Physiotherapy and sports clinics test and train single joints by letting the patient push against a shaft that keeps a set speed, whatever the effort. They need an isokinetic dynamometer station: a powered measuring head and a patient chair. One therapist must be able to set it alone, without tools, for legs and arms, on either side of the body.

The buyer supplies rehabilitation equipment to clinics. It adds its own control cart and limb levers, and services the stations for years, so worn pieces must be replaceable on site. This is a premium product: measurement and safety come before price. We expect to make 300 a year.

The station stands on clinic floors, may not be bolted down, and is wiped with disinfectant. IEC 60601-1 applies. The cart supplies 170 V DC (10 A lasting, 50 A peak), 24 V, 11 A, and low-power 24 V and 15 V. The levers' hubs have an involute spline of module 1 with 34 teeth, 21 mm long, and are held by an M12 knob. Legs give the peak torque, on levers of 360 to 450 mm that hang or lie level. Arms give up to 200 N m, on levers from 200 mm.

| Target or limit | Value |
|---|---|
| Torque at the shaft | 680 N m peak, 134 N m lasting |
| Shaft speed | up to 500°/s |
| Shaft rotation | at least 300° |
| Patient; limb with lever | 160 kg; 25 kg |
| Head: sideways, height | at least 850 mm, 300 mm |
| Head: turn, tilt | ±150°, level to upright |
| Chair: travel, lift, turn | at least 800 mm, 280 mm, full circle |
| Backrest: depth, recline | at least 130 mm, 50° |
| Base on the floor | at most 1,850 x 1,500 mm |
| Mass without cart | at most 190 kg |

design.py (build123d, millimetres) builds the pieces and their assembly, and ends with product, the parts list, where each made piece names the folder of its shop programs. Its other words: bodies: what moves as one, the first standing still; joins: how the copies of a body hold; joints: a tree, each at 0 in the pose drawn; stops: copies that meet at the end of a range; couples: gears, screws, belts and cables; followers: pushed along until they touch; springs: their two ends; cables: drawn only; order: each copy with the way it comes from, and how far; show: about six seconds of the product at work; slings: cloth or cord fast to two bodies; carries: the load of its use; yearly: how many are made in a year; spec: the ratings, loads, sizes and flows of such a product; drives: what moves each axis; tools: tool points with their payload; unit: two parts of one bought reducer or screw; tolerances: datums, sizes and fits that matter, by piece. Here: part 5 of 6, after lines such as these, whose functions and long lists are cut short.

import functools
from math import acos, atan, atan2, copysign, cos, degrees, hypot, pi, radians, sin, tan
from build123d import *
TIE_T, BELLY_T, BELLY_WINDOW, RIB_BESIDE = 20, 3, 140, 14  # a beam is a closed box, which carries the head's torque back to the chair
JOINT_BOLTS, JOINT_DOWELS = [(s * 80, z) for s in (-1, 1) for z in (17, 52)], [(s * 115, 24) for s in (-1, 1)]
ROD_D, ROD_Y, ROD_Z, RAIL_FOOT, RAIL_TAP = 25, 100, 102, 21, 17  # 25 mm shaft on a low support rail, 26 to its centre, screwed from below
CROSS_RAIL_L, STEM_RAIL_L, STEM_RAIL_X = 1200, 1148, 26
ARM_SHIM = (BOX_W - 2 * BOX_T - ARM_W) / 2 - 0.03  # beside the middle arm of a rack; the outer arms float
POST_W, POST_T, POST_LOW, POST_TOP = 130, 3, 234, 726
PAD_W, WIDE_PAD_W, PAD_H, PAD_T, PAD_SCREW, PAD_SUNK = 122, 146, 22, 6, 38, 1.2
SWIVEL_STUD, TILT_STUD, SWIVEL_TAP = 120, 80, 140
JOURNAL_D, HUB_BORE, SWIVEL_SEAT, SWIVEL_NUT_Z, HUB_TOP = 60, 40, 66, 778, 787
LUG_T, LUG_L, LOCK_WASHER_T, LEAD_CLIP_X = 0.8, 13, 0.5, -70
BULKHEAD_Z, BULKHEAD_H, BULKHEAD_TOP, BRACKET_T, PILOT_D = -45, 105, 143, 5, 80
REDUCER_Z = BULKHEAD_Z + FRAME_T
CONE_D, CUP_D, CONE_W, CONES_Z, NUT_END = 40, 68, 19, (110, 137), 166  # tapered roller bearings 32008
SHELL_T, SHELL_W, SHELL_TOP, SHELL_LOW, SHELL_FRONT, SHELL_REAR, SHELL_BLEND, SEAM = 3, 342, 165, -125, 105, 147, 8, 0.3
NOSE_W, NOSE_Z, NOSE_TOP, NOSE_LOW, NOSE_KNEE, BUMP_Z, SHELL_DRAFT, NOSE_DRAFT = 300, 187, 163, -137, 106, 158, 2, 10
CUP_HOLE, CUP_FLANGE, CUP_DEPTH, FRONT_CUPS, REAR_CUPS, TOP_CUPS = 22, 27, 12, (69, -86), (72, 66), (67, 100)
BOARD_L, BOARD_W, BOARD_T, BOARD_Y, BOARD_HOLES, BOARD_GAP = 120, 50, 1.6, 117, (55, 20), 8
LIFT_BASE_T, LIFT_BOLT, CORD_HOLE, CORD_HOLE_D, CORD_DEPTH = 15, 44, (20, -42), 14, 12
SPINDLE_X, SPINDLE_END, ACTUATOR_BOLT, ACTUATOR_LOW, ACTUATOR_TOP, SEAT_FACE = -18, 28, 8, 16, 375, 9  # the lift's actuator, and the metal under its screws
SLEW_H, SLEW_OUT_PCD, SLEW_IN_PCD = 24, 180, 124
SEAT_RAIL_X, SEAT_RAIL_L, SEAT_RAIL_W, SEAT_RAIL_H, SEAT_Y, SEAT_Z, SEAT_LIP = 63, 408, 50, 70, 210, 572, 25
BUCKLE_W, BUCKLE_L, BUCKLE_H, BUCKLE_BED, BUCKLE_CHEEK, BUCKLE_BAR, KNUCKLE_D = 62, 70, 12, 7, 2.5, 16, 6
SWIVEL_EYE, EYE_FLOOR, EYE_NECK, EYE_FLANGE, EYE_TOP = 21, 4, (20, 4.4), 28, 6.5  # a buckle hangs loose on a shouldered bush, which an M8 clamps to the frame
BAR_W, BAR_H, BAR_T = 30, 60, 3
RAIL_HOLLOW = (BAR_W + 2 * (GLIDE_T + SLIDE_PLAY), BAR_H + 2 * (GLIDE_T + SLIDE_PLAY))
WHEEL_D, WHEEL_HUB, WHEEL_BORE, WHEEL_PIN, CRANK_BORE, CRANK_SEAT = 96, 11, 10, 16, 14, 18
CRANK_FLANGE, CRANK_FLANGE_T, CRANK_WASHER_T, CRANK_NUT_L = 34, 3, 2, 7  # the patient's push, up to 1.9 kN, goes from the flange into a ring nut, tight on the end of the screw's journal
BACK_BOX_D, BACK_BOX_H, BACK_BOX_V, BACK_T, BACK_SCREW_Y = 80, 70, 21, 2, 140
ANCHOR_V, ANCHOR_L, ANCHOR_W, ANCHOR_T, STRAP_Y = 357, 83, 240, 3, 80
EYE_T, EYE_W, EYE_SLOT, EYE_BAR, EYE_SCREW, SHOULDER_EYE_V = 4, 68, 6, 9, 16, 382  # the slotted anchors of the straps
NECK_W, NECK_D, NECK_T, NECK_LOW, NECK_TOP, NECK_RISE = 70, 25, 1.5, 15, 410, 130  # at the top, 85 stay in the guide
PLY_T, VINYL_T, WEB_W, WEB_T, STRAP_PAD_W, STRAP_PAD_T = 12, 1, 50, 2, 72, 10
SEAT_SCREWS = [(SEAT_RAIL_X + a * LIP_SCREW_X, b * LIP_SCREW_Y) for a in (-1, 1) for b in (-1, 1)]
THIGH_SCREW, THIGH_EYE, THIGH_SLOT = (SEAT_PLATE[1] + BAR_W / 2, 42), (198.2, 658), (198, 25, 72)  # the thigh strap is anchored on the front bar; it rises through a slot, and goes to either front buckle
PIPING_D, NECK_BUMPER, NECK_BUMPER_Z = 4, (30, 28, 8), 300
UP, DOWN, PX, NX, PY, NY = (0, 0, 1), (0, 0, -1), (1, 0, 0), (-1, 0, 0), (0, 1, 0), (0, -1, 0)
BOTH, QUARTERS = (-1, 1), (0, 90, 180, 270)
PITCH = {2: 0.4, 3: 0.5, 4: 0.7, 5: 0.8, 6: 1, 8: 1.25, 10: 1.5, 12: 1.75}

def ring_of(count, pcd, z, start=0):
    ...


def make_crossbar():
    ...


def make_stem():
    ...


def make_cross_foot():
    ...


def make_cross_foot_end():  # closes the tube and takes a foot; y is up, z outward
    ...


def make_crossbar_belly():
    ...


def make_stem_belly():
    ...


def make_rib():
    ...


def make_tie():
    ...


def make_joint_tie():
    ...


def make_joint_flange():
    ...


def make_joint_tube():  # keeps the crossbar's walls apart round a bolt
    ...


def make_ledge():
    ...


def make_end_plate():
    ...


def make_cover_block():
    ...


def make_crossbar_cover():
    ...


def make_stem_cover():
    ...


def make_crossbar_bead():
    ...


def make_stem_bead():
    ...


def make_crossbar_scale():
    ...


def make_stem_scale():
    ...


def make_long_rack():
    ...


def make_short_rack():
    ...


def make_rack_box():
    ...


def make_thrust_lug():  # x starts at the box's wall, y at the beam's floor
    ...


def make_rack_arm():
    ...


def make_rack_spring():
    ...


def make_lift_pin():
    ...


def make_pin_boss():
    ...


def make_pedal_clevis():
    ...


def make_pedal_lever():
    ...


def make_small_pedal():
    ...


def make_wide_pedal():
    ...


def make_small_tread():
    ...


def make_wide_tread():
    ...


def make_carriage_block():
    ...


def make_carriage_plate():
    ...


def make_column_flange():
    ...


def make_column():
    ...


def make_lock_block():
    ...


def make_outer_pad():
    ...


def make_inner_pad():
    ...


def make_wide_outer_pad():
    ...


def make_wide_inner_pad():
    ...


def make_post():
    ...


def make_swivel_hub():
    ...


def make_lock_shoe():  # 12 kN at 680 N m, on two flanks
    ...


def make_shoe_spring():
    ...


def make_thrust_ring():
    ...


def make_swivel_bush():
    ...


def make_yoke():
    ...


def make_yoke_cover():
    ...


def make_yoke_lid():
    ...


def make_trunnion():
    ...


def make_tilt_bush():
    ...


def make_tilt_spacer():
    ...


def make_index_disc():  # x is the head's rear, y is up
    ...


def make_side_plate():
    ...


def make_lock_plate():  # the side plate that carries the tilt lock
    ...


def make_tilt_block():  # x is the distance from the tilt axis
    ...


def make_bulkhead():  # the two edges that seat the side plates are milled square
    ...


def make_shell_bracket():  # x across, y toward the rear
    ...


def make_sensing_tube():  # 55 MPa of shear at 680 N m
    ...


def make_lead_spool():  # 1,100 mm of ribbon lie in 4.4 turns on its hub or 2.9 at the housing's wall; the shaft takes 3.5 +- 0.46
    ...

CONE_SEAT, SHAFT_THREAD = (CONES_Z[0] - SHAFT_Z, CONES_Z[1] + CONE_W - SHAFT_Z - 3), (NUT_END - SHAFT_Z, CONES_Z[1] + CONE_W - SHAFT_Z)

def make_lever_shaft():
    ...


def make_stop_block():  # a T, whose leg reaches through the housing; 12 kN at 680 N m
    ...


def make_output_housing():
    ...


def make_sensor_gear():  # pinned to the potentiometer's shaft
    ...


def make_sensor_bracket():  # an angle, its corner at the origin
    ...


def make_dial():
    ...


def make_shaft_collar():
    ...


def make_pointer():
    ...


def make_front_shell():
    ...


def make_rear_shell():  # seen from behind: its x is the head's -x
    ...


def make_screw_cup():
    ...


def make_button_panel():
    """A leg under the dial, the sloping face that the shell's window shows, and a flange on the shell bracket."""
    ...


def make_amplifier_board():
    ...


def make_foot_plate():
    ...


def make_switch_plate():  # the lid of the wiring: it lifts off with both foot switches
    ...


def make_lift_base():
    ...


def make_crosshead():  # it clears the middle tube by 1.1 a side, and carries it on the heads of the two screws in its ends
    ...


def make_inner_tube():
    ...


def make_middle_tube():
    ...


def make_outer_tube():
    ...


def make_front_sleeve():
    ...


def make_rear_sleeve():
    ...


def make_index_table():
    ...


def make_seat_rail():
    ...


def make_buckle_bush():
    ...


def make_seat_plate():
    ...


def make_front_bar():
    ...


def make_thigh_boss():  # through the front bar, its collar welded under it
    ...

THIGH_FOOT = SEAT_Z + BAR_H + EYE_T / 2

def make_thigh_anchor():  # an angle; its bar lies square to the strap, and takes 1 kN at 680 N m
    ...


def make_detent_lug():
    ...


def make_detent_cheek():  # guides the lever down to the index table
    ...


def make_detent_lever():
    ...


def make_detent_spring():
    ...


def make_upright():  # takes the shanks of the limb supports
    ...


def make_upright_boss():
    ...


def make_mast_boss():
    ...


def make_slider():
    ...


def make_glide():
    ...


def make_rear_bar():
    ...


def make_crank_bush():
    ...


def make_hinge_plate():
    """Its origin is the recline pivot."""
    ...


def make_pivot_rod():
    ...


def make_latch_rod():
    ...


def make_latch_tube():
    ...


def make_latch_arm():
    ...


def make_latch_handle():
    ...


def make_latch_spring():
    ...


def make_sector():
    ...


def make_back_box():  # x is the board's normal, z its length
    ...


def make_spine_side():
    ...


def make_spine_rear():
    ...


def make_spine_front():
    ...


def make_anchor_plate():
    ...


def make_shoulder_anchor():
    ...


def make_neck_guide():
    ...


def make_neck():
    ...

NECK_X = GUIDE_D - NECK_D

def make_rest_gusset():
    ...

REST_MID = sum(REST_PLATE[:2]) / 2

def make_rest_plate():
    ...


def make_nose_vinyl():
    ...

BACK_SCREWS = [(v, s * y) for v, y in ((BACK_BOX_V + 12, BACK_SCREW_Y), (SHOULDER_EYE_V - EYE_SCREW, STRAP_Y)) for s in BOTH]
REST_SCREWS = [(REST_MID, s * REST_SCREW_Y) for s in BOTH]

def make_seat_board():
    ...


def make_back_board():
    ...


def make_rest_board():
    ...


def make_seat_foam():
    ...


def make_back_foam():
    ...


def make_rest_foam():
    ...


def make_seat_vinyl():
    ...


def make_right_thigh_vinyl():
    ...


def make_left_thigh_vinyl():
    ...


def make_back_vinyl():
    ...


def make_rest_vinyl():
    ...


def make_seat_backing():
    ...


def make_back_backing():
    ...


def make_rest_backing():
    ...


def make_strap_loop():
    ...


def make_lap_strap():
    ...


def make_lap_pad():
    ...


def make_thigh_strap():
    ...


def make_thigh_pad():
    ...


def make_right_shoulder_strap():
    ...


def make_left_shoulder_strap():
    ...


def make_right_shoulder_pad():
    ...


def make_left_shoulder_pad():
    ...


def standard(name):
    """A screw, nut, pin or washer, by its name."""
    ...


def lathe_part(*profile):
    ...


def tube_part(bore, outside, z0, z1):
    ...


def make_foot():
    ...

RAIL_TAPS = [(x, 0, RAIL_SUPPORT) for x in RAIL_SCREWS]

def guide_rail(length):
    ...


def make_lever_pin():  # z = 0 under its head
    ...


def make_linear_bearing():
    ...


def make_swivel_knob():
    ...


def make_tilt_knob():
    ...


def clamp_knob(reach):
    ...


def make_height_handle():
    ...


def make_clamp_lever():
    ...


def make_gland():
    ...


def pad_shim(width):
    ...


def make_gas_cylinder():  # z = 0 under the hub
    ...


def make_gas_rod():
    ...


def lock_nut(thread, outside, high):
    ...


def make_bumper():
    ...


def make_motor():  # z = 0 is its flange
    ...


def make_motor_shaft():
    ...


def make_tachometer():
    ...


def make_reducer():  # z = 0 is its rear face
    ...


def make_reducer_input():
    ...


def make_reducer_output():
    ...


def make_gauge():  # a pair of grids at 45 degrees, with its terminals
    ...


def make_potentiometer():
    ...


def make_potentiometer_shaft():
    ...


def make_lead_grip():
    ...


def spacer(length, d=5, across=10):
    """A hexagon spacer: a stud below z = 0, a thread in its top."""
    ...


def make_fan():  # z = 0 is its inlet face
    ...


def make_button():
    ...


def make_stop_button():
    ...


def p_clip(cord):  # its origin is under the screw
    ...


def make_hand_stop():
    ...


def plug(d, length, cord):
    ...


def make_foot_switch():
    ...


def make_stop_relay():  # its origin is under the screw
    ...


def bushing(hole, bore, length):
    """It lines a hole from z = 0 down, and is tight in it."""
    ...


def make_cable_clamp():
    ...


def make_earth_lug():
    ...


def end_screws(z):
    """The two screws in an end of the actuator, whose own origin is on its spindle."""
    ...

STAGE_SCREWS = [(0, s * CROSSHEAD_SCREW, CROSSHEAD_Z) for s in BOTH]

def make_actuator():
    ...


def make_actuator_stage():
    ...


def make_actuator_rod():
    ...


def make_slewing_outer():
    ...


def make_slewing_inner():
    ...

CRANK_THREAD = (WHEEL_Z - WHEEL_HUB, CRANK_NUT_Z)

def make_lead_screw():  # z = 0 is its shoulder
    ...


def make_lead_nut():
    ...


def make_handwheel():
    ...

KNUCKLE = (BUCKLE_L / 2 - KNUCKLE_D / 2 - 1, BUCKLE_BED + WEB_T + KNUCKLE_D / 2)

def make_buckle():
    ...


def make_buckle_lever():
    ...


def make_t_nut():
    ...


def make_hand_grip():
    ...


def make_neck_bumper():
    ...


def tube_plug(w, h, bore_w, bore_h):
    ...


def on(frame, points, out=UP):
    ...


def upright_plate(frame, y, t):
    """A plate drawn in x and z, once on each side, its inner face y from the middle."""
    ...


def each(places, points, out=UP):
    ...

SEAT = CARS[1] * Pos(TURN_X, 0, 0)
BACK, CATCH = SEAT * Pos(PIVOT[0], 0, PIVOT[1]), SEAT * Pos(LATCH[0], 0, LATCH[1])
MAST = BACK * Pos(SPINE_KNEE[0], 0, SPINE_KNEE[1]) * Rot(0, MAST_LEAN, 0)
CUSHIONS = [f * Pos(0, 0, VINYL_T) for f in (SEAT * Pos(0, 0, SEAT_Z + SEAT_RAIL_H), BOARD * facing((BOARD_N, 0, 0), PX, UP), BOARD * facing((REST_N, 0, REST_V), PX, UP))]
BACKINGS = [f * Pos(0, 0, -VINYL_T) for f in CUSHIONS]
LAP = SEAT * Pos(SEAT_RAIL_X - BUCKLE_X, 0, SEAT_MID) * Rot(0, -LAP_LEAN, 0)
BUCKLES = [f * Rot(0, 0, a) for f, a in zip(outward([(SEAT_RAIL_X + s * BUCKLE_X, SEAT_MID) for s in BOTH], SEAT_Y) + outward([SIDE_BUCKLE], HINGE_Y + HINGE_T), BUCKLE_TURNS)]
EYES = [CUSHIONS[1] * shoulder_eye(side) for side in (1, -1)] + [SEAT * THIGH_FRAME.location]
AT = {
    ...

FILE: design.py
    "Neck": [MAST * Pos(NECK_X + NECK_D / 2, 0, NECK_LOW)], "Neck plug": [MAST * Pos(NECK_X + NECK_D / 2, 0, NECK_TOP)],
    "Rest gusset": upright_plate(BACK, NECK_W / 2, BACK_T), "Rest plate": [BACKINGS[2] * Pos(REST_MID, 0, -ANCHOR_T)],
    **{f"{name} {layer}": [f] for name, f in zip(("Seat", "Back", "Rest"), CUSHIONS) for layer in ("board", "foam", "vinyl", "backing")},
    "Nose vinyl": CUSHIONS[:1], "Right thigh vinyl": CUSHIONS[:1], "Left thigh vinyl": CUSHIONS[:1],
    "Cushion screw": (on(BACKINGS[0], [(x, y, -4) for x, y in SEAT_SCREWS], DOWN) + on(BACKINGS[1], [(x, y, -BACK_T) for x, y in BACK_SCREWS[:2]], DOWN)
                      + on(BACKINGS[2], [(x, y, -ANCHOR_T) for x, y in REST_SCREWS], DOWN)),
    "T-nut": [f * Pos(x, y, PLY_T) for f, points in zip(CUSHIONS, (SEAT_SCREWS, BACK_SCREWS, REST_SCREWS)) for x, y in points],
    "Shoulder anchor": EYES[:2], "Strap screw": each(EYES[:2], [(-EYE_SCREW, 0, EYE_T / 2)]), "Strap loop": EYES,
    "Thigh boss": on(SEAT, [(*THIGH_SCREW, SEAT_Z + BAR_H)]), "Thigh anchor": [SEAT], "Thigh screw": on(SEAT, [(*THIGH_SCREW, THIGH_FOOT + EYE_T / 2)]),
    "Buckle": BUCKLES, "Buckle lever": BUCKLES, "Buckle pin": each(BUCKLES, [(-BUCKLE_W / 2, *KNUCKLE)], PX), "Buckle bush": BUCKLES, "Buckle screw": each(BUCKLES, [(0, 0, EYE_TOP)]),
    "Lap strap": [LAP], "Lap pad": [LAP], "Thigh strap": [SEAT], "Thigh pad": [SEAT],
    **{f"{side} shoulder {layer}": CUSHIONS[1:2] for side in ("Right", "Left") for layer in ("strap", "pad")},
    "Neck bumper": on(MAST, [(NECK_X, 0, NECK_BUMPER_Z)], NX),
}

STANDARD = {
    "Joint bolt": "ROD M10x350", "Joint nut": "ISO4032 M10", "Joint washer": "ISO7089 M10", "Joint dowel": "ISO2338 10x20",
    "Ledge bolt": "ISO4017 M8x20", "End screw": "ISO4762 M10x40", "Rail screw": "ISO4762 M8x35", "Rail washer": "ISO7089 M8", "Block screw": "ISO4762 M6x30",
    "Cover screw": "ISO7380 M5x16", "Arm dowel": "ISO2338 8x40", "Lever clip": "DIN6799 6", "Carriage screw": "ISO4762 M8x20", "Rack screw": "ISO7380 M5x16",
    "Block washer": "ISO7089 M6", "Bearing screw": "ISO4026 M4x10", "Earth screw": "ISO4762 M4x10", "Earth stud": "ISO4762 M4x12", "Earth nut": "ISO10511 M4",
    "Clamp screw": "ISO7380 M4x20", "Box screw": "ISO7380 M5x14", "Relay screw": "ISO4762 M3x6", "Crosshead screw": "ISO4762 M5x12",
    "Flange screw": "ISO4762 M10x20", "Outer pad screw": "ISO10642 M4x10", "Wide pad screw": "ISO10642 M4x10", "Pad insert": "INSERT M4x5", "Inner pad screw": "ISO10642 M5x10",
    "Post pad screw": "ISO10642 M5x16", "Post stop": "ISO4762 M5x10", "Post nut": "ISO10511 M5", "Gas screw": "ISO4762 M8x20",
    "Swivel dowel": "ISO2338 6x14", "Yoke screw": "ISO7380 M5x10", "Trunnion screw": "ISO4762 M8x20", "Side screw": "ISO4762 M8x20", "Tilt dowel": "ISO2338 8x28",
    "Shoe dowel": "ISO2338 8x28", "Lock dowel": "ISO2338 10x28", "Trunnion dowel": "ISO2338 8x22", "Clip screw": "ISO4762 M4x10", "Sensor nut": "ISO4035 M10x0.75",
    "Tilt screw": "ISO4762 M8x25", "Motor screw": "ISO4762 M8x30", "Reducer screw": "ISO4762 M8x90", "Spool screw": "ISO4762 M3x35", "Shaft screw": "ISO4762 M10x20",
    "Stop screw": "ISO4762 M6x16", "Gear pin": "ISO2338 2x14", "Spline seal": "ORING 46x2.5", "Bracket screw": "ISO4762 M4x10", "Dial screw": "ISO10642 M3x12", "Pointer screw": "ISO4026 M3x5",
    "Board screw": "ISO4762 M3x6", "Shell screw": "ISO7380 M5x10", "Panel screw": "ISO7380 M5x8", "Fan screw": "ISO7380 M4x35", "Fan nut": "ISO10511 M4",
    "Switch screw": "ISO7380 M4x12", "Lift screw": "ISO4762 M10x25", "Sleeve screw": "ISO7380 M5x14",
    "Actuator screw": "ISO4762 M6x20", "Stage screw": "ISO4762 M6x12", "Table screw": "ISO4762 M6x20", "Ring screw": "ISO4762 M6x30", "Seat screw": "ISO4762 M8x25",  # the seat screws are of grade 12.9: 14 kN each
    "Detent dowel": "ISO2338 5x24", "Nut screw": "ISO4762 M6x50", "Wheel pin": "ISO2338 4x28", "Hinge screw": "ISO7380 M8x16", "Rod screw": "ISO7380 M8x20",
    "Hinge dowel": "ISO2338 12x20", "Blanking screw": "ISO7380 M6x8",
    "Pivot washer": "ISO7089 M16", "Latch washer": "ISO7089 M12", "Cushion screw": "ISO7380 M6x16", "Strap screw": "ISO7380 M6x20", "Thigh screw": "ISO7380 M8x20",
    "Buckle screw": "ISO10642 M8x14",
}


def placed(name, piece=None):
    piece = piece or standard(STANDARD[name])
    return [place * piece for place in AT[name]]


if __name__ == "__main__":
    assembly = Compound(children=[
        *placed("Crossbar", make_crossbar()),  # Crossbar
        *placed("Stem", make_stem()),  # Stem
        *placed("Crossbar belly", make_crossbar_belly()),  # Crossbar belly
        *placed("Stem belly", make_stem_belly()),  # Stem belly
        *placed("Rib", make_rib()),  # Rib
        *placed("Tie", make_tie()),  # Tie
        *placed("Joint tie", make_joint_tie()),  # Joint tie
        *placed("Joint flange", make_joint_flange()),  # Joint flange
        *placed("Joint tube", make_joint_tube()),  # Joint tube
        *placed("Joint dowel"),  # Joint dowel
        *placed("Ledge", make_ledge()),  # Ledge
        *placed("Joint washer"),  # Joint washer
        *placed("Joint bolt"),  # Joint bolt
        *placed("Joint nut"),  # Joint nut
        *placed("Ledge bolt"),  # Ledge bolt
        *placed("Cross foot", make_cross_foot()),  # Cross foot
        *placed("Cross foot end", make_cross_foot_end()),  # Cross foot end
        *placed("Foot", make_foot()),  # Foot
        *placed("End plate", make_end_plate()),  # End plate
        *placed("End screw"),  # End screw
        *placed("Crossbar rail", guide_rail(CROSS_RAIL_L)),  # Crossbar rail
        *placed("Stem rail", guide_rail(STEM_RAIL_L)),  # Stem rail
        *placed("Rail washer"),  # Rail washer
        *placed("Rail screw"),  # Rail screw
        *placed("Cover block", make_cover_block()),  # Cover block
        *placed("Block washer"),  # Block washer
        *placed("Block screw"),  # Block screw
        *placed("Crossbar cover", make_crossbar_cover()),  # Crossbar cover
        *placed("Stem cover", make_stem_cover()),  # Stem cover
        *placed("Crossbar bead", make_crossbar_bead()),  # Crossbar bead
        *placed("Stem bead", make_stem_bead()),  # Stem bead
        *placed("Crossbar scale", make_crossbar_scale()),  # Crossbar scale
        *placed("Stem scale", make_stem_scale()),  # Stem scale
        *placed("Cover screw"),  # Cover screw
        *placed("Rack box", make_rack_box()),  # Rack box
        *placed("Thrust lug", make_thrust_lug()),  # Thrust lug
        *placed("Long rack", make_long_rack()),  # Long rack
        *placed("Rack arm", make_rack_arm()),  # Rack arm
        *placed("Arm dowel"),  # Arm dowel
        *placed("Arm shim", tube_part(8.1, 14, 0, ARM_SHIM)),  # Arm shim
        *placed("Rack spring", make_rack_spring()),  # Rack spring
        *placed("Pin boss", make_pin_boss()),  # Pin boss
        *placed("Lift pin", make_lift_pin()),  # Lift pin
        *placed("Pedal clevis", make_pedal_clevis()),  # Pedal clevis
        *placed("Pedal lever", make_pedal_lever()),  # Pedal lever
        *placed("Lever pin", make_lever_pin()),  # Lever pin
        *placed("Lever clip"),  # Lever clip
        *placed("Small pedal", make_small_pedal()),  # Small pedal
        *placed("Wide pedal", make_wide_pedal()),  # Wide pedal
        *placed("Small tread", make_small_tread()),  # Small tread
        *placed("Wide tread", make_wide_tread()),  # Wide tread
        *placed("Carriage block", make_carriage_block()),  # Carriage block
        *placed("Linear bearing", make_linear_bearing()),  # Linear bearing
        *placed("Bearing screw"),  # Bearing screw
        *placed("Carriage plate", make_carriage_plate()),  # Carriage plate
        *placed("Carriage screw"),  # Carriage screw
        *placed("Short rack", make_short_rack()),  # Short rack
        *placed("Rack screw"),  # Rack screw
        *placed("Flange screw"),  # Flange screw
        *placed("Column flange", make_column_flange()),  # Column flange
        *placed("Column", make_column()),  # Column
        *placed("Lock block", make_lock_block()),  # Lock block
        *placed("Height handle", make_height_handle()),  # Height handle
        *placed("Gland", make_gland()),  # Gland
        *placed("Outer pad", make_outer_pad()),  # Outer pad
        *placed("Inner pad", make_inner_pad()),  # Inner pad
        *placed("Wide outer pad", make_wide_outer_pad()),  # Wide outer pad
        *placed("Wide inner pad", make_wide_inner_pad()),  # Wide inner pad
        *placed("Pad shim", pad_shim(PAD_W)),  # Pad shim
        *placed("Wide pad shim", pad_shim(WIDE_PAD_W)),  # Wide pad shim
        *placed("Pad insert"),  # Pad insert
        *placed("Outer pad screw"),  # Outer pad screw
        *placed("Wide pad screw"),  # Wide pad screw
        *placed("Post pad screw"),  # Post pad screw
        *placed("Post nut"),  # Post nut
        *placed("Inner pad screw"),  # Inner pad screw
        *placed("Post", make_post()),  # Post
        *placed("Post stop"),  # Post stop
        *placed("Gas cylinder", make_gas_cylinder()),  # Gas cylinder
        *placed("Gas rod", make_gas_rod()),  # Gas rod
        *placed("Gas screw"),  # Gas screw
        *placed("Swivel hub", make_swivel_hub()),  # Swivel hub
        *placed("Thrust ring", make_thrust_ring()),  # Thrust ring
        *placed("Swivel dowel"),  # Swivel dowel
        *placed("Swivel nut", lock_nut(JOURNAL_D, 80, 8)),  # Swivel nut
        *placed("Yoke", make_yoke()),  # Yoke
        *placed("Swivel bush", make_swivel_bush()),  # Swivel bush
        *placed("Swivel knob", make_swivel_knob()),  # Swivel knob
        *placed("Lock shoe", make_lock_shoe()),  # Lock shoe
        *placed("Shoe spring", make_shoe_spring()),  # Shoe spring
        *placed("Shoe dowel"),  # Shoe dowel
        *placed("Hub bushing", bushing(HUB_BORE, 36, 14)),  # Hub bushing
        *placed("Cable clamp", make_cable_clamp()),  # Cable clamp
        *placed("Clamp screw"),  # Clamp screw
        *placed("Earth washer", tube_part(4.3, 8, 0, LOCK_WASHER_T)),  # Earth washer
        *placed("Earth lug", make_earth_lug()),  # Earth lug
        *placed("Earth screw"),  # Earth screw
        *placed("Earth stud"),  # Earth stud
        *placed("Earth nut"),  # Earth nut
        *placed("Yoke lid", make_yoke_lid()),  # Yoke lid
        *placed("Bumper", make_bumper()),  # Bumper
        *placed("Yoke cover", make_yoke_cover()),  # Yoke cover
        *placed("Yoke screw"),  # Yoke screw
        *placed("Trunnion", make_trunnion()),  # Trunnion
        *placed("Trunnion screw"),  # Trunnion screw
        *placed("Trunnion dowel"),  # Trunnion dowel
        *placed("Index disc", make_index_disc()),  # Index disc
        *placed("Tilt spacer", make_tilt_spacer()),  # Tilt spacer
        *placed("Side plate", make_side_plate()),  # Side plate
        *placed("Lock plate", make_lock_plate()),  # Lock plate
        *placed("Lock dowel"),  # Lock dowel
        *placed("Cord clip", p_clip(7)),  # Cord clip
        *placed("Lead clip", p_clip(2.5)),  # Lead clip
        *placed("Clip screw"),  # Clip screw
        *placed("Tilt bush", make_tilt_bush()),  # Tilt bush
        *placed("Side screw"),  # Side screw
        *placed("Tilt dowel"),  # Tilt dowel
        *placed("Tilt block", make_tilt_block()),  # Tilt block
        *placed("Tilt screw"),  # Tilt screw
        *placed("Tilt knob", make_tilt_knob()),  # Tilt knob
        *placed("Bulkhead", make_bulkhead()),  # Bulkhead
        *placed("Motor", make_motor()),  # Motor
        *placed("Motor shaft", make_motor_shaft()),  # Motor shaft
        *placed("Tachometer", make_tachometer()),  # Tachometer
        *placed("Motor screw"),  # Motor screw
        *placed("Reducer", make_reducer()),  # Reducer
        *placed("Reducer input", make_reducer_input()),  # Reducer input
        *placed("Reducer output", make_reducer_output()),  # Reducer output
        *placed("Spline seal"),  # Spline seal
        *placed("Reducer screw"),  # Reducer screw
        *placed("Sensing tube", make_sensing_tube()),  # Sensing tube
        *placed("Lever shaft", make_lever_shaft()),  # Lever shaft
        *placed("Gauge", make_gauge()),  # Gauge
        *placed("Lead spool", make_lead_spool()),  # Lead spool
        *placed("Spool screw"),  # Spool screw
        *placed("Lead grip", make_lead_grip()),  # Lead grip
        *placed("Shaft screw"),  # Shaft screw
        *placed("Stop block", make_stop_block()),  # Stop block
        *placed("Stop screw"),  # Stop screw
        *placed("Bearing cone", tube_part(CONE_D, 54, 0, CONE_W)),  # Bearing cone
        *placed("Bearing cup", tube_part(54.1, CUP_D, 0, CONE_W)),  # Bearing cup
        *placed("Shaft nut", lock_nut(CONE_D, 58, 9)),  # Shaft nut
        *placed("Output housing", make_output_housing()),  # Output housing
        *placed("Sensor gear", make_sensor_gear()),  # Sensor gear
        *placed("Gear pin"),  # Gear pin
        *placed("Sensor bracket", make_sensor_bracket()),  # Sensor bracket
        *placed("Bracket screw"),  # Bracket screw
        *placed("Sensor nut"),  # Sensor nut
        *placed("Potentiometer", make_potentiometer()),  # Potentiometer
        *placed("Potentiometer shaft", make_potentiometer_shaft()),  # Potentiometer shaft
        *placed("Dial", make_dial()),  # Dial
        *placed("Dial screw"),  # Dial screw
        *placed("Shaft collar", make_shaft_collar()),  # Shaft collar
        *placed("Pointer", make_pointer()),  # Pointer
        *placed("Pointer screw"),  # Pointer screw
        *placed("Board spacer", spacer(BOARD_GAP, 3, 5.5)),  # Board spacer
        *placed("Amplifier board", make_amplifier_board()),  # Amplifier board
        *placed("Board screw"),  # Board screw
        *placed("Shell bracket", make_shell_bracket()),  # Shell bracket
        *placed("Front spacer", spacer(NOSE_Z - CUP_DEPTH - REDUCER_Z)),  # Front spacer
        *placed("Rear spacer", spacer(SHELL_REAR - CUP_DEPTH + BULKHEAD_Z)),  # Rear spacer
        *placed("Front shell", make_front_shell()),  # Front shell
        *placed("Rear shell", make_rear_shell()),  # Rear shell
        *placed("Screw cup", make_screw_cup()),  # Screw cup
        *placed("Shell screw"),  # Shell screw
        *placed("Button panel", make_button_panel()),  # Button panel
        *placed("Panel screw"),  # Panel screw
        *placed("Fan", make_fan()),  # Fan
        *placed("Fan screw"),  # Fan screw
        *placed("Fan nut"),  # Fan nut
        *placed("Button", make_button()),  # Button
        *placed("Stop button", make_stop_button()),  # Stop button
        *placed("Hand stop", make_hand_stop()),  # Hand stop
        *placed("Motor plug", plug(44, 72, 9)),  # Motor plug
        *placed("Data plug", plug(30, 70, 8)),  # Data plug
        *placed("Lift plug", plug(26, 55, 7)),  # Lift plug
        *placed("Foot plate", make_foot_plate()),  # Foot plate
        *placed("Switch plate", make_switch_plate()),  # Switch plate
        *placed("Lift base", make_lift_base()),  # Lift base
        *placed("Foot switch", make_foot_switch()),  # Foot switch
        *placed("Switch screw"),  # Switch screw
        *placed("Box screw"),  # Box screw
        *placed("Lift gland", make_gland()),  # Lift gland
        *placed("Stop relay", make_stop_relay()),  # Stop relay
        *placed("Relay screw"),  # Relay screw
        *placed("Lift bushing", bushing(CORD_HOLE_D, 10, LIFT_BASE_T)),  # Lift bushing
        *placed("Lift screw"),  # Lift screw
        *placed("Inner tube", make_inner_tube()),  # Inner tube
        *placed("Middle tube", make_middle_tube()),  # Middle tube
        *placed("Outer tube", make_outer_tube()),  # Outer tube
        *placed("Front sleeve", make_front_sleeve()),  # Front sleeve
        *placed("Rear sleeve", make_rear_sleeve()),  # Rear sleeve
        *placed("Sleeve screw"),  # Sleeve screw
        *placed("Actuator", make_actuator()),  # Actuator
        *placed("Actuator stage", make_actuator_stage()),  # Actuator stage
        *placed("Actuator rod", make_actuator_rod()),  # Actuator rod
        *placed("Actuator screw"),  # Actuator screw
        *placed("Crosshead", make_crosshead()),  # Crosshead
        *placed("Crosshead screw"),  # Crosshead screw
        *placed("Stage screw"),  # Stage screw
        *placed("Index table", make_index_table()),  # Index table
        *placed("Table screw"),  # Table screw
        *placed("Slewing outer", make_slewing_outer()),  # Slewing outer
        *placed("Slewing inner", make_slewing_inner()),  # Slewing inner
        *placed("Ring screw"),  # Ring screw
        *placed("Seat plate", make_seat_plate()),  # Seat plate
        *placed("Seat screw"),  # Seat screw
        *placed("Seat rail", make_seat_rail()),  # Seat rail
        *placed("Rail plug", tube_plug(SEAT_RAIL_W, SEAT_RAIL_H, *RAIL_HOLLOW)),  # Rail plug
        *placed("Front bar", make_front_bar()),  # Front bar
        *placed("Detent lug", make_detent_lug()),  # Detent lug
        *placed("Detent cheek", make_detent_cheek()),  # Detent cheek
        *placed("Detent lever", make_detent_lever()),  # Detent lever
        *placed("Detent dowel"),  # Detent dowel
        *placed("Detent spring", make_detent_spring()),  # Detent spring
        *placed("Detent grip", lathe_part((0, -3), (8, -3, 2), (8, 42), (5.8, 42), (5.8, 0), (0, 0))),  # Detent grip
        *placed("Upright", make_upright()),  # Upright
        *placed("Upright boss", make_upright_boss()),  # Upright boss
        *placed("Upright knob", clamp_knob(19)),  # Upright knob
        *placed("Hand grip", make_hand_grip()),  # Hand grip
        *placed("Lead nut", make_lead_nut()),  # Lead nut
        *placed("Lead screw", make_lead_screw()),  # Lead screw
        *placed("Nut screw"),  # Nut screw
        *placed("Crank washer", tube_part(CRANK_BORE + 0.2, 26, 0, CRANK_WASHER_T)),  # Crank washer
        *placed("Crank nut", lock_nut(12, 22, CRANK_NUT_L)),  # Crank nut
        *placed("Handwheel", make_handwheel()),  # Handwheel
        *placed("Wheel pin"),  # Wheel pin
        *placed("Slider", make_slider()),  # Slider
        *placed("Glide", make_glide()),  # Glide
        *placed("Rear bar", make_rear_bar()),  # Rear bar
        *placed("Crank bush", make_crank_bush()),  # Crank bush
        *placed("Hinge plate", make_hinge_plate()),  # Hinge plate
        *placed("Hinge dowel"),  # Hinge dowel
        *placed("Blanking screw"),  # Blanking screw
        *placed("Hinge screw"),  # Hinge screw
        *placed("Rod screw"),  # Rod screw
        *placed("Clamp lever", make_clamp_lever()),  # Clamp lever
        *placed("Pivot rod", make_pivot_rod()),  # Pivot rod
        *placed("Pivot washer"),  # Pivot washer
        *placed("Latch rod", make_latch_rod()),  # Latch rod
        *placed("Latch washer"),  # Latch washer
        *placed("Latch tube", make_latch_tube()),  # Latch tube
        *placed("Latch arm", make_latch_arm()),  # Latch arm
        *placed("Latch handle", make_latch_handle()),  # Latch handle

        *placed("Latch spring", make_latch_spring()),  # Latch spring
        *placed("Sector", make_sector()),  # Sector
        *placed("Back box", make_back_box()),  # Back box
        *placed("Spine side", make_spine_side()),  # Spine side
        *placed("Spine rear", make_spine_rear()),  # Spine rear
        *placed("Spine front", make_spine_front()),  # Spine front
        *placed("Anchor plate", make_anchor_plate()),  # Anchor plate
        *placed("Neck guide", make_neck_guide()),  # Neck guide
        *placed("Mast boss", make_mast_boss()),  # Mast boss
        *placed("Neck knob", clamp_knob(45)),  # Neck knob
        *placed("Neck", make_neck()),  # Neck
        *placed("Neck plug", tube_plug(NECK_D, NECK_W, NECK_D - 2 * NECK_T, NECK_W - 2 * NECK_T)),  # Neck plug
        *placed("Neck bumper", make_neck_bumper()),  # Neck bumper
        *placed("Rest gusset", make_rest_gusset()),  # Rest gusset
        *placed("Rest plate", make_rest_plate()),  # Rest plate
        *placed("Seat board", make_seat_board()),  # Seat board
        *placed("Seat foam", make_seat_foam()),  # Seat foam
        *placed("Seat vinyl", make_seat_vinyl()),  # Seat vinyl
        *placed("Back board", make_back_board()),  # Back board
        *placed("Back foam", make_back_foam()),  # Back foam
        *placed("Back vinyl", make_back_vinyl()),  # Back vinyl
        *placed("Rest board", make_rest_board()),  # Rest board
        *placed("Rest foam", make_rest_foam()),  # Rest foam
        *placed("Rest vinyl", make_rest_vinyl()),  # Rest vinyl
        *placed("Nose vinyl", make_nose_vinyl()),  # Nose vinyl
        *placed("Right thigh vinyl", make_right_thigh_vinyl()),  # Right thigh vinyl
        *placed("Left thigh vinyl", make_left_thigh_vinyl()),  # Left thigh vinyl
        *placed("Seat backing", make_seat_backing()),  # Seat backing
        *placed("Back backing", make_back_backing()),  # Back backing
        *placed("Rest backing", make_rest_backing()),  # Rest backing
        *placed("Cushion screw"),  # Cushion screw
        *placed("T-nut", make_t_nut()),  # T-nut
        *placed("Shoulder anchor", make_shoulder_anchor()),  # Shoulder anchor
        *placed("Thigh boss", make_thigh_boss()),  # Thigh boss
        *placed("Thigh anchor", make_thigh_anchor()),  # Thigh anchor
        *placed("Strap loop", make_strap_loop()),  # Strap loop
        *placed("Strap screw"),  # Strap screw
        *placed("Thigh screw"),  # Thigh screw
        *placed("Buckle", make_buckle()),  # Buckle
        *placed("Buckle lever", make_buckle_lever()),  # Buckle lever
        *placed("Buckle pin", lathe_part((0, 0), (1.5, 0), (1.5, BUCKLE_W), (0, BUCKLE_W))),  # Buckle pin
        *placed("Buckle bush", make_buckle_bush()),  # Buckle bush
        *placed("Buckle screw"),  # Buckle screw
        *placed("Lap strap", make_lap_strap()),  # Lap strap
        *placed("Lap pad", make_lap_pad()),  # Lap pad
        *placed("Thigh strap", make_thigh_strap()),  # Thigh strap
        *placed("Thigh pad", make_thigh_pad()),  # Thigh pad
        *placed("Right shoulder strap", make_right_shoulder_strap()),  # Right shoulder strap
        *placed("Right shoulder pad", make_right_shoulder_pad()),  # Right shoulder pad
        *placed("Left shoulder strap", make_left_shoulder_strap()),  # Left shoulder strap
        *placed("Left shoulder pad", make_left_shoulder_pad()),  # Left shoulder pad
    ])


# =========================================================================== product
def of(name, *numbers):
    """The names of a piece's copies: all, or those with the numbers given."""
    return [f"{name}-{k}" for k in numbers or range(1, len(AT[name]) + 1)]


def all_of(*names):
    return [copy for name in names for copy in of(name)]


def point(frame, x=0, y=0, z=0):
    return [round(v, 3) for v in (frame * Pos(x, y, z)).position]


def way(frame, local=UP):
    return [round(v, 6) + 0 for v in (frame * Pos(*local)).position - frame.position]


def put(name, *numbers, by=UP, travel=60):
    """Steps that bring copies in along their own axis by; those that come the same way share a step."""
    steps = {}
    for copy in of(name, *numbers):
        steps.setdefault(tuple(way(AT[name][int(copy.rpartition("-")[2]) - 1], by)), []).append(copy)
    return [{"put": copies, "from": list(direction), "travel": travel} for direction, copies in steps.items()]


def start(*copies):
    return [{"put": list(copies)}]


def bring(copies, direction, travel, **more):
    return [{"put": copies, "from": list(direction), "travel": travel, **more}]


def group(name, steps, direction=None, travel=0, **more):
    return [{"group": name, "steps": steps}, *(bring(["@" + name], direction, travel, **more) if direction else start("@" + name))]


def threaded(*copies):
    return [{"put": [copy], "in_place": "threaded"} for copy in copies]


def span(first, count):
    return range(first, first + count)


def thread(d, a, b, male=True, pitch=None):
    return {"male": male, "d": d, "pitch": pitch or PITCH[d], "from": list(a), "to": list(b)}


def stud(d, z0, z1, male=True, pitch=None):
    return [thread(d, (0, 0, z0), (0, 0, z1), male, pitch)]


def sockets(d, points, along, depth):
    return [thread(d, p, Vector(p) + Vector(along) * depth, False) for p in points]


def made(material, finish, *names, **more):
    return {n: {"folder": n.lower().replace(" ", "_").replace("-", "_"), "material": material, "finish": finish, **more} for n in names}


def bought(name, finish, grams, **more):
    return {"bought": name, "finish": finish, "grams": grams, **more}


CREAM, SHELL, BLACK, VINYL, WEBBING = "#d8d0b4 paint", "#d6cb9f plastic", "black plastic", "#3f3d3f plastic", "#6d6a70 fabric"
STEEL, STRONG, ALUMINIUM, SHEET, ACETAL = "mild steel S235", "structural steel S355", "aluminium 6061-T6", "aluminium 5052-H32", "acetal (POM)"
MOTOR = "disc-armature DC servo motor with tachometer and thermal protector, 170 V 1400 W, 4.5 N m rated, 24 N m peak, 3000 rpm"
REDUCER = "cycloidal reducer 35:1, 170 x 65, output with an inside spline of module 1.5 and 36 teeth, 420 N m rated, 825 N m peak"
ACTUATOR = "two-stage telescopic lead screw actuator 24 V 11 A, 5000 N, 12 mm/s, stroke 330, 10% duty, self-locking, with end switches and thermal protector"
POT, GAS = "three-turn potentiometer 10k, shaft 6 with a cross hole 2", "gas spring 10/28, 600 N, stroke 350"
SLEW, CONES, LEAD_SCREW = "steel crossed-roller slewing ring 104 x 200 x 25, zinc-plated, 3500 N m tilting", "tapered roller bearing 32008, 40 x 68 x 19", "lead screw Tr16x4 with block nut, its end turned to 14, M12x1 and 10"
BUCKLE = "cam buckle clip for 50 mm webbing, with a swivel eye 21"
THIGH_VINYLS = ("Right thigh vinyl", "Left thigh vinyl")

PIECES = {
    **made(SHEET, CREAM, "Crossbar belly", "Stem belly", "Rib"),
    **made(ALUMINIUM, CREAM, "Crossbar", "Stem", "Tie", "Joint flange", "Joint tube", "Ledge", "Rack box", "Thrust lug", "Pin boss", "Pedal clevis",
           "Crossbar cover", "Stem cover", "Crossbar bead", "Stem bead", "Cross foot", "Cross foot end"),
    **made(ALUMINIUM, CREAM, "Joint tie", threads=sockets(10, [(y, z, 0) for y, z in JOINT_BOLTS], UP, TIE_T)),
    **made(STRONG, CREAM, "Pedal lever", "Small pedal", "Wide pedal", "Back box"),
    **made(STEEL, CREAM, "Sector", "Spine side", "Spine rear", "Spine front", "Anchor plate", "Neck guide", "Mast boss", "Neck", "Rest gusset", "Rest plate"),
    **made(STEEL, "black paint", "Latch tube", "Latch arm"), **made(STRONG, "black paint", "Latch handle"), **made("alloy steel 42CrMo4", CREAM, "Detent lever"),
    **made(STRONG, "zinc steel", "Long rack", "Short rack", "Rack arm", "Index disc", "Lock shoe", "Stop block", "Shoulder anchor", "Thigh anchor"),
    **made(STRONG, "chrome", "Post", "Swivel hub"),
    **made("steel C45", "zinc steel", "Lift pin", "Pivot rod", "Latch rod", "Trunnion", "Shaft collar", "Buckle bush"),
    **made("alloy steel 42CrMo4", "blackened steel", "Sensing tube", "Lever shaft"),
    **made("spring steel", "zinc steel", "Rack spring", "Shoe spring", "Detent spring", "Latch spring"),
    **made("phosphor bronze", "bronze", "Swivel bush", "Tilt bush", "Crank bush", "Tilt spacer"),
    **made("aluminium A356", CREAM, "End plate", "Yoke"),  # the foundry delivers them heat treated to T6
    **made(ALUMINIUM, CREAM, "Carriage block", "Carriage plate", "Column flange", "Column", "Lock block", "Foot plate", "Switch plate", "Index table", "Outer tube",
           "Seat plate", "Seat rail", "Front bar", "Thigh boss", "Detent lug", "Detent cheek", "Upright", "Upright boss", "Hinge plate"),
    **made(ALUMINIUM, "aluminium", "Inner tube", "Middle tube", "Lift base", "Crosshead", "Slider", "Rear bar", "Side plate", "Lock plate", "Tilt block", "Bulkhead", "Output housing", "Sensor bracket", "Pointer"),
    **made("brass C360", "brass", "Sensor gear"),
    **made(SHEET, CREAM, "Yoke cover", "Yoke lid", "Front sleeve", "Rear sleeve"),
    **made(SHEET, "#e2dfd0 paint", "Crossbar scale", "Stem scale", "Button panel"),
    **made(SHEET, "aluminium", "Shell bracket"), **made(SHEET, "black paint", "Dial"),
    **made(ACETAL, BLACK, "Cover block", "Thrust ring"), **made(ACETAL, "white plastic", "Outer pad", "Inner pad", "Wide outer pad", "Wide inner pad", "Lead spool", "Glide"),
    **made("ABS", SHELL, "Front shell", "Rear shell", "Screw cup"),
    **made("rubber", "#46484a rubber", "Small tread"), **made("rubber", "#8c8b86 rubber", "Wide tread"),
    **made("plywood", "#3f3d3f paint", "Seat board", "Back board", "Rest board"), **made("foam", "#3f3d3f foam", "Seat foam", "Back foam", "Rest foam"),
    **made("fabric", VINYL, "Seat vinyl", *THIGH_VINYLS, "Nose vinyl", "Back vinyl", "Rest vinyl", "Seat backing", "Back backing", "Rest backing"),  # coated with vinyl
    **made("foam", VINYL, "Lap pad", "Thigh pad", "Right shoulder pad", "Left shoulder pad"),  # vinyl-faced foam
    **made("fabric", WEBBING, "Lap strap", "Thigh strap", "Right shoulder strap", "Left shoulder strap", "Strap loop"),
    **made("FR4", "green plastic", "Amplifier board"),
    **{name: {"bought": size} for name, size in STANDARD.items()},
    **{name: {"bought": STANDARD[name], "finish": "zinc steel"} for name in ("Cover screw", "Outer pad screw", "Yoke screw", "Shell screw", "Sleeve screw", "Hinge screw", "Blanking screw", "Box screw")},
    "Hinge dowel": {"bought": STANDARD["Hinge dowel"], "finish": CREAM},
    **{name: {"bought": "GLAND M16", "finish": BLACK} for name in ("Gland", "Lift gland")},
    "Foot": bought("levelling foot 40, M10x20", "black rubber", 45, threads=stud(10, 0, 20)),
    "Crossbar rail": bought("25 mm shaft on a low aluminium support rail, M8 every 200, 1200 long", "steel", 5350, threads=sockets(8, RAIL_TAPS, UP, RAIL_TAP)),
    "Stem rail": bought("25 mm shaft on a low aluminium support rail, M8 every 200, 1148 long", "steel", 5120, threads=sockets(8, RAIL_TAPS, UP, RAIL_TAP)),
    "Linear bearing": bought("open self-aligning ball bushing 25 x 40 x 58, 6.7 kN", BLACK, 125),
    "Arm shim": bought("laminated shim washer 8 x 14 x 1, peeled to fit", "stainless steel", 0.4),
    "Pad shim": bought("laminated aluminium shim strip 122 x 22, 2 thick in foils of 0.05, peeled to fit", "aluminium", 8),
    "Wide pad shim": bought("laminated aluminium shim strip 146 x 22, 2 thick in foils of 0.05, peeled to fit", "aluminium", 9),
    "Lever pin": bought("clevis pin 8 x 28, grooved for an E-clip", "zinc steel", 15),
    "Height handle": bought("T-handle screw M12x33 with a dog point 8 x 6", BLACK, 75, threads=stud(12, 2, 33)),
    "Swivel knob": bought("star knob 58, M12x120 with thrust point", BLACK, 140, threads=stud(12, 10, SWIVEL_STUD)),
    "Tilt knob": bought("four-lobe knob 66, M12x80 with thrust point", BLACK, 120, threads=stud(12, 10, TILT_STUD)),
    "Cord clip": bought("nylon P-clip for a 7 mm cord", BLACK, 1), "Lead clip": bought("cushioned P-clip for a 2.5 mm lead", BLACK, 1),
    "Upright knob": bought("star knob 54, M8x19", BLACK, 45, threads=stud(8, 0, 19)),
    "Neck knob": bought("star knob 54, M8x45", BLACK, 55, threads=stud(8, 0, 45)),
    "Clamp lever": bought("clamp lever 88, M8x17", BLACK, 100, threads=stud(8, 0, 17)),
    "Gas cylinder": bought(GAS, "black paint", 620, threads=stud(8, 0, 9)), "Gas rod": bought(GAS, "chrome", 300, threads=stud(8, 0, 14, False)),
    "Swivel nut": bought("thin self-locking ring nut M60x1.5", "steel", 130, threads=stud(JOURNAL_D, 0, 8, False, 1.5)),
    "Shaft nut": bought("self-locking ring nut M40x1.5", "steel", 85, threads=stud(CONE_D, 0, 9, False, 1.5)),
    "Bumper": bought("nylon buffer 22 x 9, M5 stud", "white plastic", 6, threads=stud(5, 0, -9)),
    "Motor": bought(MOTOR, "black paint", 7600), "Motor shaft": bought(MOTOR, "steel", 330), "Tachometer": bought(MOTOR, "aluminium", 200),
    "Reducer": bought(REDUCER, "blackened steel", 6200), "Reducer input": bought(REDUCER, "steel", 170),
    "Reducer output": bought(REDUCER, "steel", 1850),
    "Bearing cone": bought(CONES, "steel", 170), "Bearing cup": bought(CONES, "steel", 100),
    "Gauge": bought("shear strain gauge pair 350 ohm", "#c8862a plastic", 1), "Lead grip": bought("rubber strain relief grommet for a 6 mm hole", "black rubber", 0.3, material="rubber"),
    "Potentiometer": bought(POT, "blue plastic", 22, threads=stud(10, 0, -10, pitch=0.75)), "Potentiometer shaft": bought(POT, "steel", 10),
    "Board spacer": bought("hexagon spacer M3x8", "brass", 2, threads=stud(3, 0, -4.8) + stud(3, 8, 2, False)),
    "Front spacer": bought("hexagon spacer M5x200", "aluminium", 46, threads=stud(5, 0, -8) + stud(5, 200, 190, False)),
    "Rear spacer": bought("hexagon spacer M5x90", "aluminium", 21, threads=stud(5, 0, -8) + stud(5, 90, 80, False)),
    "Button": bought("snap-in push button 12 mm, 24 V", "#22302c plastic", 5), "Stop button": bought("snap-in mushroom stop button 16 mm, normally closed, 24 V", "#d2301e plastic", 18),
    "Fan": bought("axial fan 92 x 92 x 25, 24 V 0.15 A, 85 m3/h", BLACK, 100),
    "Hand stop": bought("hand-held stop switch, normally closed, 24 V", BLACK, 60),
    "Motor plug": bought("circular power plug, 3 poles, 250 V 50 A", BLACK, 90), "Data plug": bought("circular signal plug, 16 poles", BLACK, 55),
    "Lift plug": bought("circular plug, 4 poles, 24 V 16 A", "grey plastic", 35),
    "Stop relay": bought("potted relay with an ear and leads, coil 24 V, contact 20 A normally open", BLACK, 25),
    "Hub bushing": bought("nylon bushing for a 40 mm hole", BLACK, 5), "Lift bushing": bought("nylon bushing for a 14 mm hole", BLACK, 1),
    "Cable clamp": bought("twin cable clamp for 8 to 9 mm", BLACK, 4),
    "Earth washer": bought("toothed lock washer DIN 6797 A 4.3", "zinc steel", 0.2), "Earth lug": bought("ring terminal M4, 1.5 mm2", "brass", 1),
    "Foot switch": bought("foot switch, change-over, 24 V 16 A", "#2e3035 rubber", 120, threads=sockets(4, [(s * 25, 0, 0) for s in BOTH], UP, 8)),
    "Actuator": bought(ACTUATOR, "black paint", 3400, threads=sockets(6, end_screws(ACTUATOR_LOW), UP, 14)),
    "Actuator stage": bought(ACTUATOR, "aluminium", 600, threads=sockets(5, STAGE_SCREWS, DOWN, 7)),
    "Actuator rod": bought(ACTUATOR, "steel", 550, threads=sockets(6, end_screws(ACTUATOR_TOP), DOWN, 14)),
    "Slewing outer": bought(SLEW, "zinc steel", 2450), "Slewing inner": bought(SLEW, "zinc steel", 1700, threads=sockets(8, ring_of(6, SLEW_IN_PCD, SLEW_H + 1, 30), DOWN, 16)),
    "Lead screw": bought(LEAD_SCREW, "steel", 520, threads=stud(12, *CRANK_THREAD, pitch=1)), "Lead nut": bought(LEAD_SCREW, "bronze", 330),
    "Crank washer": bought("bronze thrust washer 14 x 26 x 2", "bronze", 6), "Crank nut": bought("self-locking ring nut M12x1", "steel", 12, threads=stud(12, 0, CRANK_NUT_L, False, 1)),
    "Handwheel": bought("handwheel 96 with handle and steel hub, bore 10, cross hole 4", BLACK, 170),
    "Buckle": bought(BUCKLE, "stainless steel", 76), "Buckle lever": bought(BUCKLE, "stainless steel", 28), "Buckle pin": bought(BUCKLE, "stainless steel", 3.5),
    "T-nut": bought("pronged T-nut M6x9, DIN 1624", "zinc steel", 4, threads=stud(6, 0, -9, False)),
    "Hand grip": bought("cylindrical handle 23 x 135, M8 stud", "#3f3d3f plastic", 70, threads=stud(8, 0, -11)),
    "Detent grip": bought("push-on rubber grip 12 x 45", "black rubber", 6, material="rubber"),
    "Rail plug": bought("tube plug 70 x 50", BLACK, 14), "Neck plug": bought("tube plug 70 x 25", "#d8d0b4 plastic", 9),
    "Neck bumper": bought("self-adhesive rubber bumper 30 x 28 x 8", "black rubber", 7, material="rubber"),
}
PIECES["Swivel hub"]["threads"] = stud(JOURNAL_D, HUB_TOP - POST_TOP, SWIVEL_NUT_Z - POST_TOP, pitch=1.5)
PIECES["Lever shaft"]["threads"] = stud(CONE_D, *SHAFT_THREAD, pitch=1.5)


def carriage(k):
    return (of("Carriage block", *span(2 * k - 1, 2)) + of("Linear bearing", *span(4 * k - 3, 4)) + of("Carriage plate", k) + of("Carriage screw", *span(16 * k - 15, 16))
            + of("Bearing screw", *span(4 * k - 3, 4)) + of("Short rack", k) + of("Rack screw", *span(2 * k - 1, 2)))


def padding(kind, k):
    """The four pads of a kind on the column (1) or on a stage of the lift (2, 3), their shims, screws and inserts."""
    pad_names = of(f"{kind} pad", *span(4 * k - 3, 4)) if k < 3 else of(f"Wide {kind.lower()} pad")
    inner = kind == "Inner"
    shims = of("Pad shim", *span(4 * k - 3 + 8 * inner, 4)) if k < 3 else of("Wide pad shim", *span(1 + 4 * inner, 4))
    if inner:
        return pad_names, shims, of("Inner pad screw", *span(8 * k - 15, 8)) if k > 1 else of("Post pad screw"), []
    return pad_names, shims, of("Outer pad screw", *span(8 * k - 7, 8)) if k < 3 else of("Wide pad screw"), of("Pad insert", *span(8 * k - 7, 8))


def padded(kind, k):
    return [copy for copies in padding(kind, k) for copy in copies]


def earthing(k):
    """What is on the earth stud of the head (1), the yoke (2), the post (3) or the column (4), in its order."""
    screw = all_of("Earth nut") if k == 3 else of("Earth screw", min(k, 3))
    return of("Earth washer", k) + of("Earth lug", *span(2 * k - 1, 2 if k < 4 else 1)) + screw


def pedal_names(k):
    size, n = ("Small", k) if k < 3 else ("Wide", k - 2)
    return f"Pedal lever-{k}", f"{size} pedal-{n}", f"{size} tread-{n}"


SHOULDER_STRAPS, SHOULDER_PADS = [[f"{side} shoulder {layer}" for side in ("Right", "Left")] for layer in ("strap", "pad")]
HANGING = {"Motor plug": "yoke", "Data plug": "yoke", "Hand stop": "yoke", "Lift plug": "back slide"}
BODIES = {
    "base": of("Crossbar"),
    **{f"pedal {k}": list(pedal_names(k)) for k in (1, 2, 3, 4)},
    **{f"pin {k}": of("Lift pin", k) for k in (1, 2, 3)},
    **{name: of("Long rack", k) + of("Rack arm", *span(3 * k - 2, 3)) + of("Arm dowel", *span(3 * k - 2, 3)) for k, name in ((1, "head rack"), (2, "chair rack"))},
    "column": carriage(1) + of("Flange screw", *span(1, 8)) + padded("Outer", 1) + earthing(4) + all_of("Column flange", "Column", "Lock block", "Gland", "Gas rod", "Gas screw"),
    "height handle": of("Height handle"),
    "post": padded("Inner", 1) + earthing(3) + all_of("Post", "Post stop", "Post nut", "Earth stud", "Gas cylinder", "Swivel hub", "Hub bushing", "Thrust ring", "Swivel dowel", "Swivel nut"),
    "yoke": all_of("Yoke", "Swivel bush", "Yoke lid", "Bumper", "Yoke cover", "Yoke screw", "Trunnion", "Trunnion screw", "Trunnion dowel", "Index disc", "Tilt spacer")
    + ["Shoe dowel-1", "Shoe spring-1"] + earthing(2) + all_of("Cable clamp", "Clamp screw"),
    "swivel knob": of("Swivel knob"), "swivel shoe": of("Lock shoe", 1), "tilt shoe": of("Lock shoe", 2),
    "head": ["Shoe dowel-2", "Shoe spring-2", "Lead grip-2"] + earthing(1) + all_of(
        "Lock plate", "Lock dowel", "Side plate", "Tilt bush", "Side screw", "Tilt dowel", "Tilt block", "Tilt screw", "Cord clip", "Lead clip", "Clip screw",
        "Bulkhead", "Motor", "Tachometer", "Motor screw", "Reducer", "Reducer screw", "Stop block", "Stop screw", "Bearing cup", "Output housing",
        "Sensor bracket", "Bracket screw", "Sensor nut", "Potentiometer", "Dial", "Dial screw", "Board spacer", "Amplifier board",
        "Board screw", "Shell bracket", "Front spacer", "Rear spacer", "Front shell", "Rear shell", "Screw cup", "Shell screw",
        "Button panel", "Panel screw", "Button", "Stop button", "Fan", "Fan screw", "Fan nut"),
    "tilt knob": of("Tilt knob"),
    "shaft": of("Lead grip", 1) + all_of("Reducer output", "Spline seal", "Sensing tube", "Lever shaft", "Gauge", "Lead spool", "Spool screw", "Shaft screw", "Bearing cone", "Shaft nut",
                                         "Shaft collar", "Pointer", "Pointer screw"),
    "rotor": all_of("Motor shaft", "Reducer input"),
    "sensor": all_of("Sensor gear", "Gear pin", "Potentiometer shaft"),
    "pedestal": carriage(2) + of("Flange screw", *span(9, 6)) + padded("Inner", 2) + all_of("Box screw", "Lift gland", "Stop relay", "Relay screw")
    + all_of("Foot plate", "Switch plate", "Lift base", "Lift bushing", "Foot switch", "Switch screw", "Lift screw", "Inner tube", "Actuator", "Actuator screw"),
    "lift stage": padded("Outer", 2) + padded("Inner", 3) + all_of("Middle tube", "Actuator stage", "Crosshead", "Crosshead screw", "Stage screw"),
    "sleeve": padded("Outer", 3) + all_of("Outer tube", "Front sleeve", "Rear sleeve", "Sleeve screw", "Actuator rod", "Index table", "Table screw", "Slewing outer", "Ring screw"),
    **{f"buckle {k}": [f"{name}-{k}" for name in ("Buckle", "Buckle lever", "Buckle pin")] + (all_of("Lap strap", "Lap pad") if k == 1 else []) for k in span(1, 6)},
    "seat": of("Buckle bush", 1, 2, 3, 4) + of("Buckle screw", 1, 2, 3, 4) + of("Cushion screw", 1, 2, 3, 4) + of("T-nut", *span(1, 4)) + of("Strap loop", 3) + all_of(
        "Slewing inner", "Seat plate", "Seat screw", "Seat rail", "Rail plug", "Front bar", "Detent lug", "Detent cheek", "Detent spring", "Upright", "Upright boss", "Upright knob", "Hand grip", "Lead nut",
        "Nut screw", "Seat board", "Seat foam", "Seat vinyl", *THIGH_VINYLS, "Nose vinyl", "Seat backing", "Thigh boss", "Thigh anchor", "Thigh screw", "Thigh strap", "Thigh pad"),
    "detent": all_of("Detent lever", "Detent dowel", "Detent grip"),
    "back slide": of("Buckle bush", 5, 6) + of("Buckle screw", 5, 6) + all_of(
        "Slider", "Glide", "Rear bar", "Crank bush", "Hinge plate", "Hinge dowel", "Hinge screw", "Blanking screw", "Rod screw", "Pivot rod", "Pivot washer", "Latch rod", "Latch washer", "Latch spring"),
    "crank": all_of("Lead screw", "Crank washer", "Crank nut", "Handwheel", "Wheel pin"),
    "clamp 1": of("Clamp lever", 1), "clamp 2": of("Clamp lever", 2),
    "latch": all_of("Latch tube", "Latch arm", "Latch handle"),
    "back": of("Cushion screw", 5, 6) + of("T-nut", *span(5, 4)) + of("Strap loop", 1, 2) + all_of(
        "Sector", "Back box", "Spine side", "Spine rear", "Spine front", "Anchor plate", "Neck guide", "Mast boss",
        "Back board", "Back foam", "Back vinyl", "Back backing", "Shoulder anchor", "Strap screw", *SHOULDER_STRAPS, *SHOULDER_PADS),
    "neck knob": of("Neck knob"),
    **{name.lower(): of(name) for name in HANGING},
    "headrest": of("Cushion screw", 7, 8) + of("T-nut", 9, 10) + all_of("Neck", "Neck plug", "Neck bumper", "Rest gusset", "Rest plate", "Rest board", "Rest foam", "Rest vinyl", "Rest backing"),
}


def joined(kind, host, copies):
    return [[copy, host, kind] for copy in copies]


def paired(kind, firsts, seconds):
    return [[a, b, kind] for a, b in zip(firsts, seconds)]


JOINS = [  # welds are MIG in steel and TIG in aluminium; the screws of the drive, the locks and the lift go in with thread locker
    *joined("weld", "Crossbar-1", of("Tie", 1, 2) + of("Rib", *span(1, 6)) + of("Rack box", 1, 2, 3) + of("Thrust lug", 1, 2) + of("Pin boss", 1, 2) + of("Pedal clevis", 1, 2) + all_of("Crossbar belly", "Joint flange", "Joint tube")),
    *joined("weld", "Stem-1", of("Tie", 3) + of("Rib", *span(7, 6)) + of("Rack box", 4, 5, 6) + of("Thrust lug", 3, 4) + of("Pin boss", 3) + of("Pedal clevis", 3, 4) + all_of("Stem belly", "Joint tie", "Cross foot")),
    *joined("weld", "Cross foot-1", of("Cross foot end")),
    *paired("weld", of("Thrust lug"), of("Rack box", 2, 2, 5, 5)), *joined("weld", "Joint flange-1", of("Ledge")), *joined("press", "Joint flange-1", of("Joint dowel")),
    *joined("weld", "Long rack-1", of("Rack arm", 1, 2, 3)), *joined("weld", "Long rack-2", of("Rack arm", 4, 5, 6)),
    *paired("press", of("Arm dowel"), of("Rack arm")), *paired("snap", of("Lever clip"), of("Lever pin")),
    *paired("weld", all_of("Small pedal", "Wide pedal"), of("Pedal lever")), *paired("glue", all_of("Small tread", "Wide tread"), all_of("Small pedal", "Wide pedal")),
    *joined("glue", "Crossbar cover-1", all_of("Crossbar scale", "Crossbar bead")), *joined("glue", "Stem cover-1", all_of("Stem scale", "Stem bead")),
    *paired("press", of("Pad insert"), [copy for copy in all_of("Outer pad", "Wide outer pad") for _ in BOTH]),  # set in hot
    *joined("weld", "Column-1", all_of("Column flange", "Lock block")), ["Swivel hub-1", "Post-1", "weld"], *joined("press", "Swivel hub-1", all_of("Swivel dowel", "Hub bushing")),
    ["Swivel bush-1", "Yoke-1", "press"], *paired("press", of("Tilt bush"), all_of("Lock plate", "Side plate")),
    *joined("press", "Yoke-1", of("Shoe dowel", 1) + of("Trunnion dowel")), *joined("press", "Lock plate-1", of("Shoe dowel", 2) + all_of("Tilt dowel", "Lock dowel")),
    *joined("glue", "Sensing tube-1", of("Gauge")), *joined("press", "Lever shaft-1", of("Bearing cone")), *joined("press", "Output housing-1", of("Bearing cup")),
    *paired("press", of("Lead grip"), all_of("Lead spool", "Output housing")), *joined("press", "Gear pin-1", all_of("Sensor gear", "Potentiometer shaft")),
    *joined("snap", "Button panel-1", all_of("Button", "Stop button")),
    ["Lift base-1", "Inner tube-1", "weld"], ["Lift bushing-1", "Lift base-1", "press"], ["Index table-1", "Outer tube-1", "weld"],
    *joined("weld", "Seat plate-1", all_of("Seat rail", "Front bar", "Detent lug", "Detent cheek")), *joined("weld", "Front bar-1", all_of("Seat rail", "Thigh boss")), *paired("weld", of("Upright"), of("Seat rail")),
    *paired("weld", of("Upright boss"), of("Upright", 1, 1, 2, 2)), *paired("press", of("Rail plug"), of("Seat rail")),
    *joined("press", "Detent lever-1", all_of("Detent dowel", "Detent grip")),
    *paired("press", all_of("Glide", "Hinge dowel"), of("Slider", *8 * [1], *4 * [2], 1, 1, 2, 2)),
    *joined("weld", "Rear bar-1", of("Slider")), ["Crank bush-1", "Rear bar-1", "press"], ["Wheel pin-1", "Lead screw-1", "press"], *joined("weld", "Latch tube-1", all_of("Latch arm", "Latch handle")),
    *joined("weld", "Back box-1", all_of("Sector", "Spine side", "Spine rear", "Spine front")), *joined("weld", "Spine rear-1", all_of("Spine side", "Neck guide", "Mast boss")),
    *joined("weld", "Spine front-1", of("Spine side")), *joined("weld", "Anchor plate-1", of("Spine side")),
    *joined("weld", "Neck-1", of("Rest gusset")), *joined("weld", "Rest plate-1", of("Rest gusset")), ["Neck plug-1", "Neck-1", "press"], ["Neck bumper-1", "Neck-1", "glue"],
    *paired("press", of("T-nut"), 4 * of("Seat board") + 4 * of("Back board") + 2 * of("Rest board")),
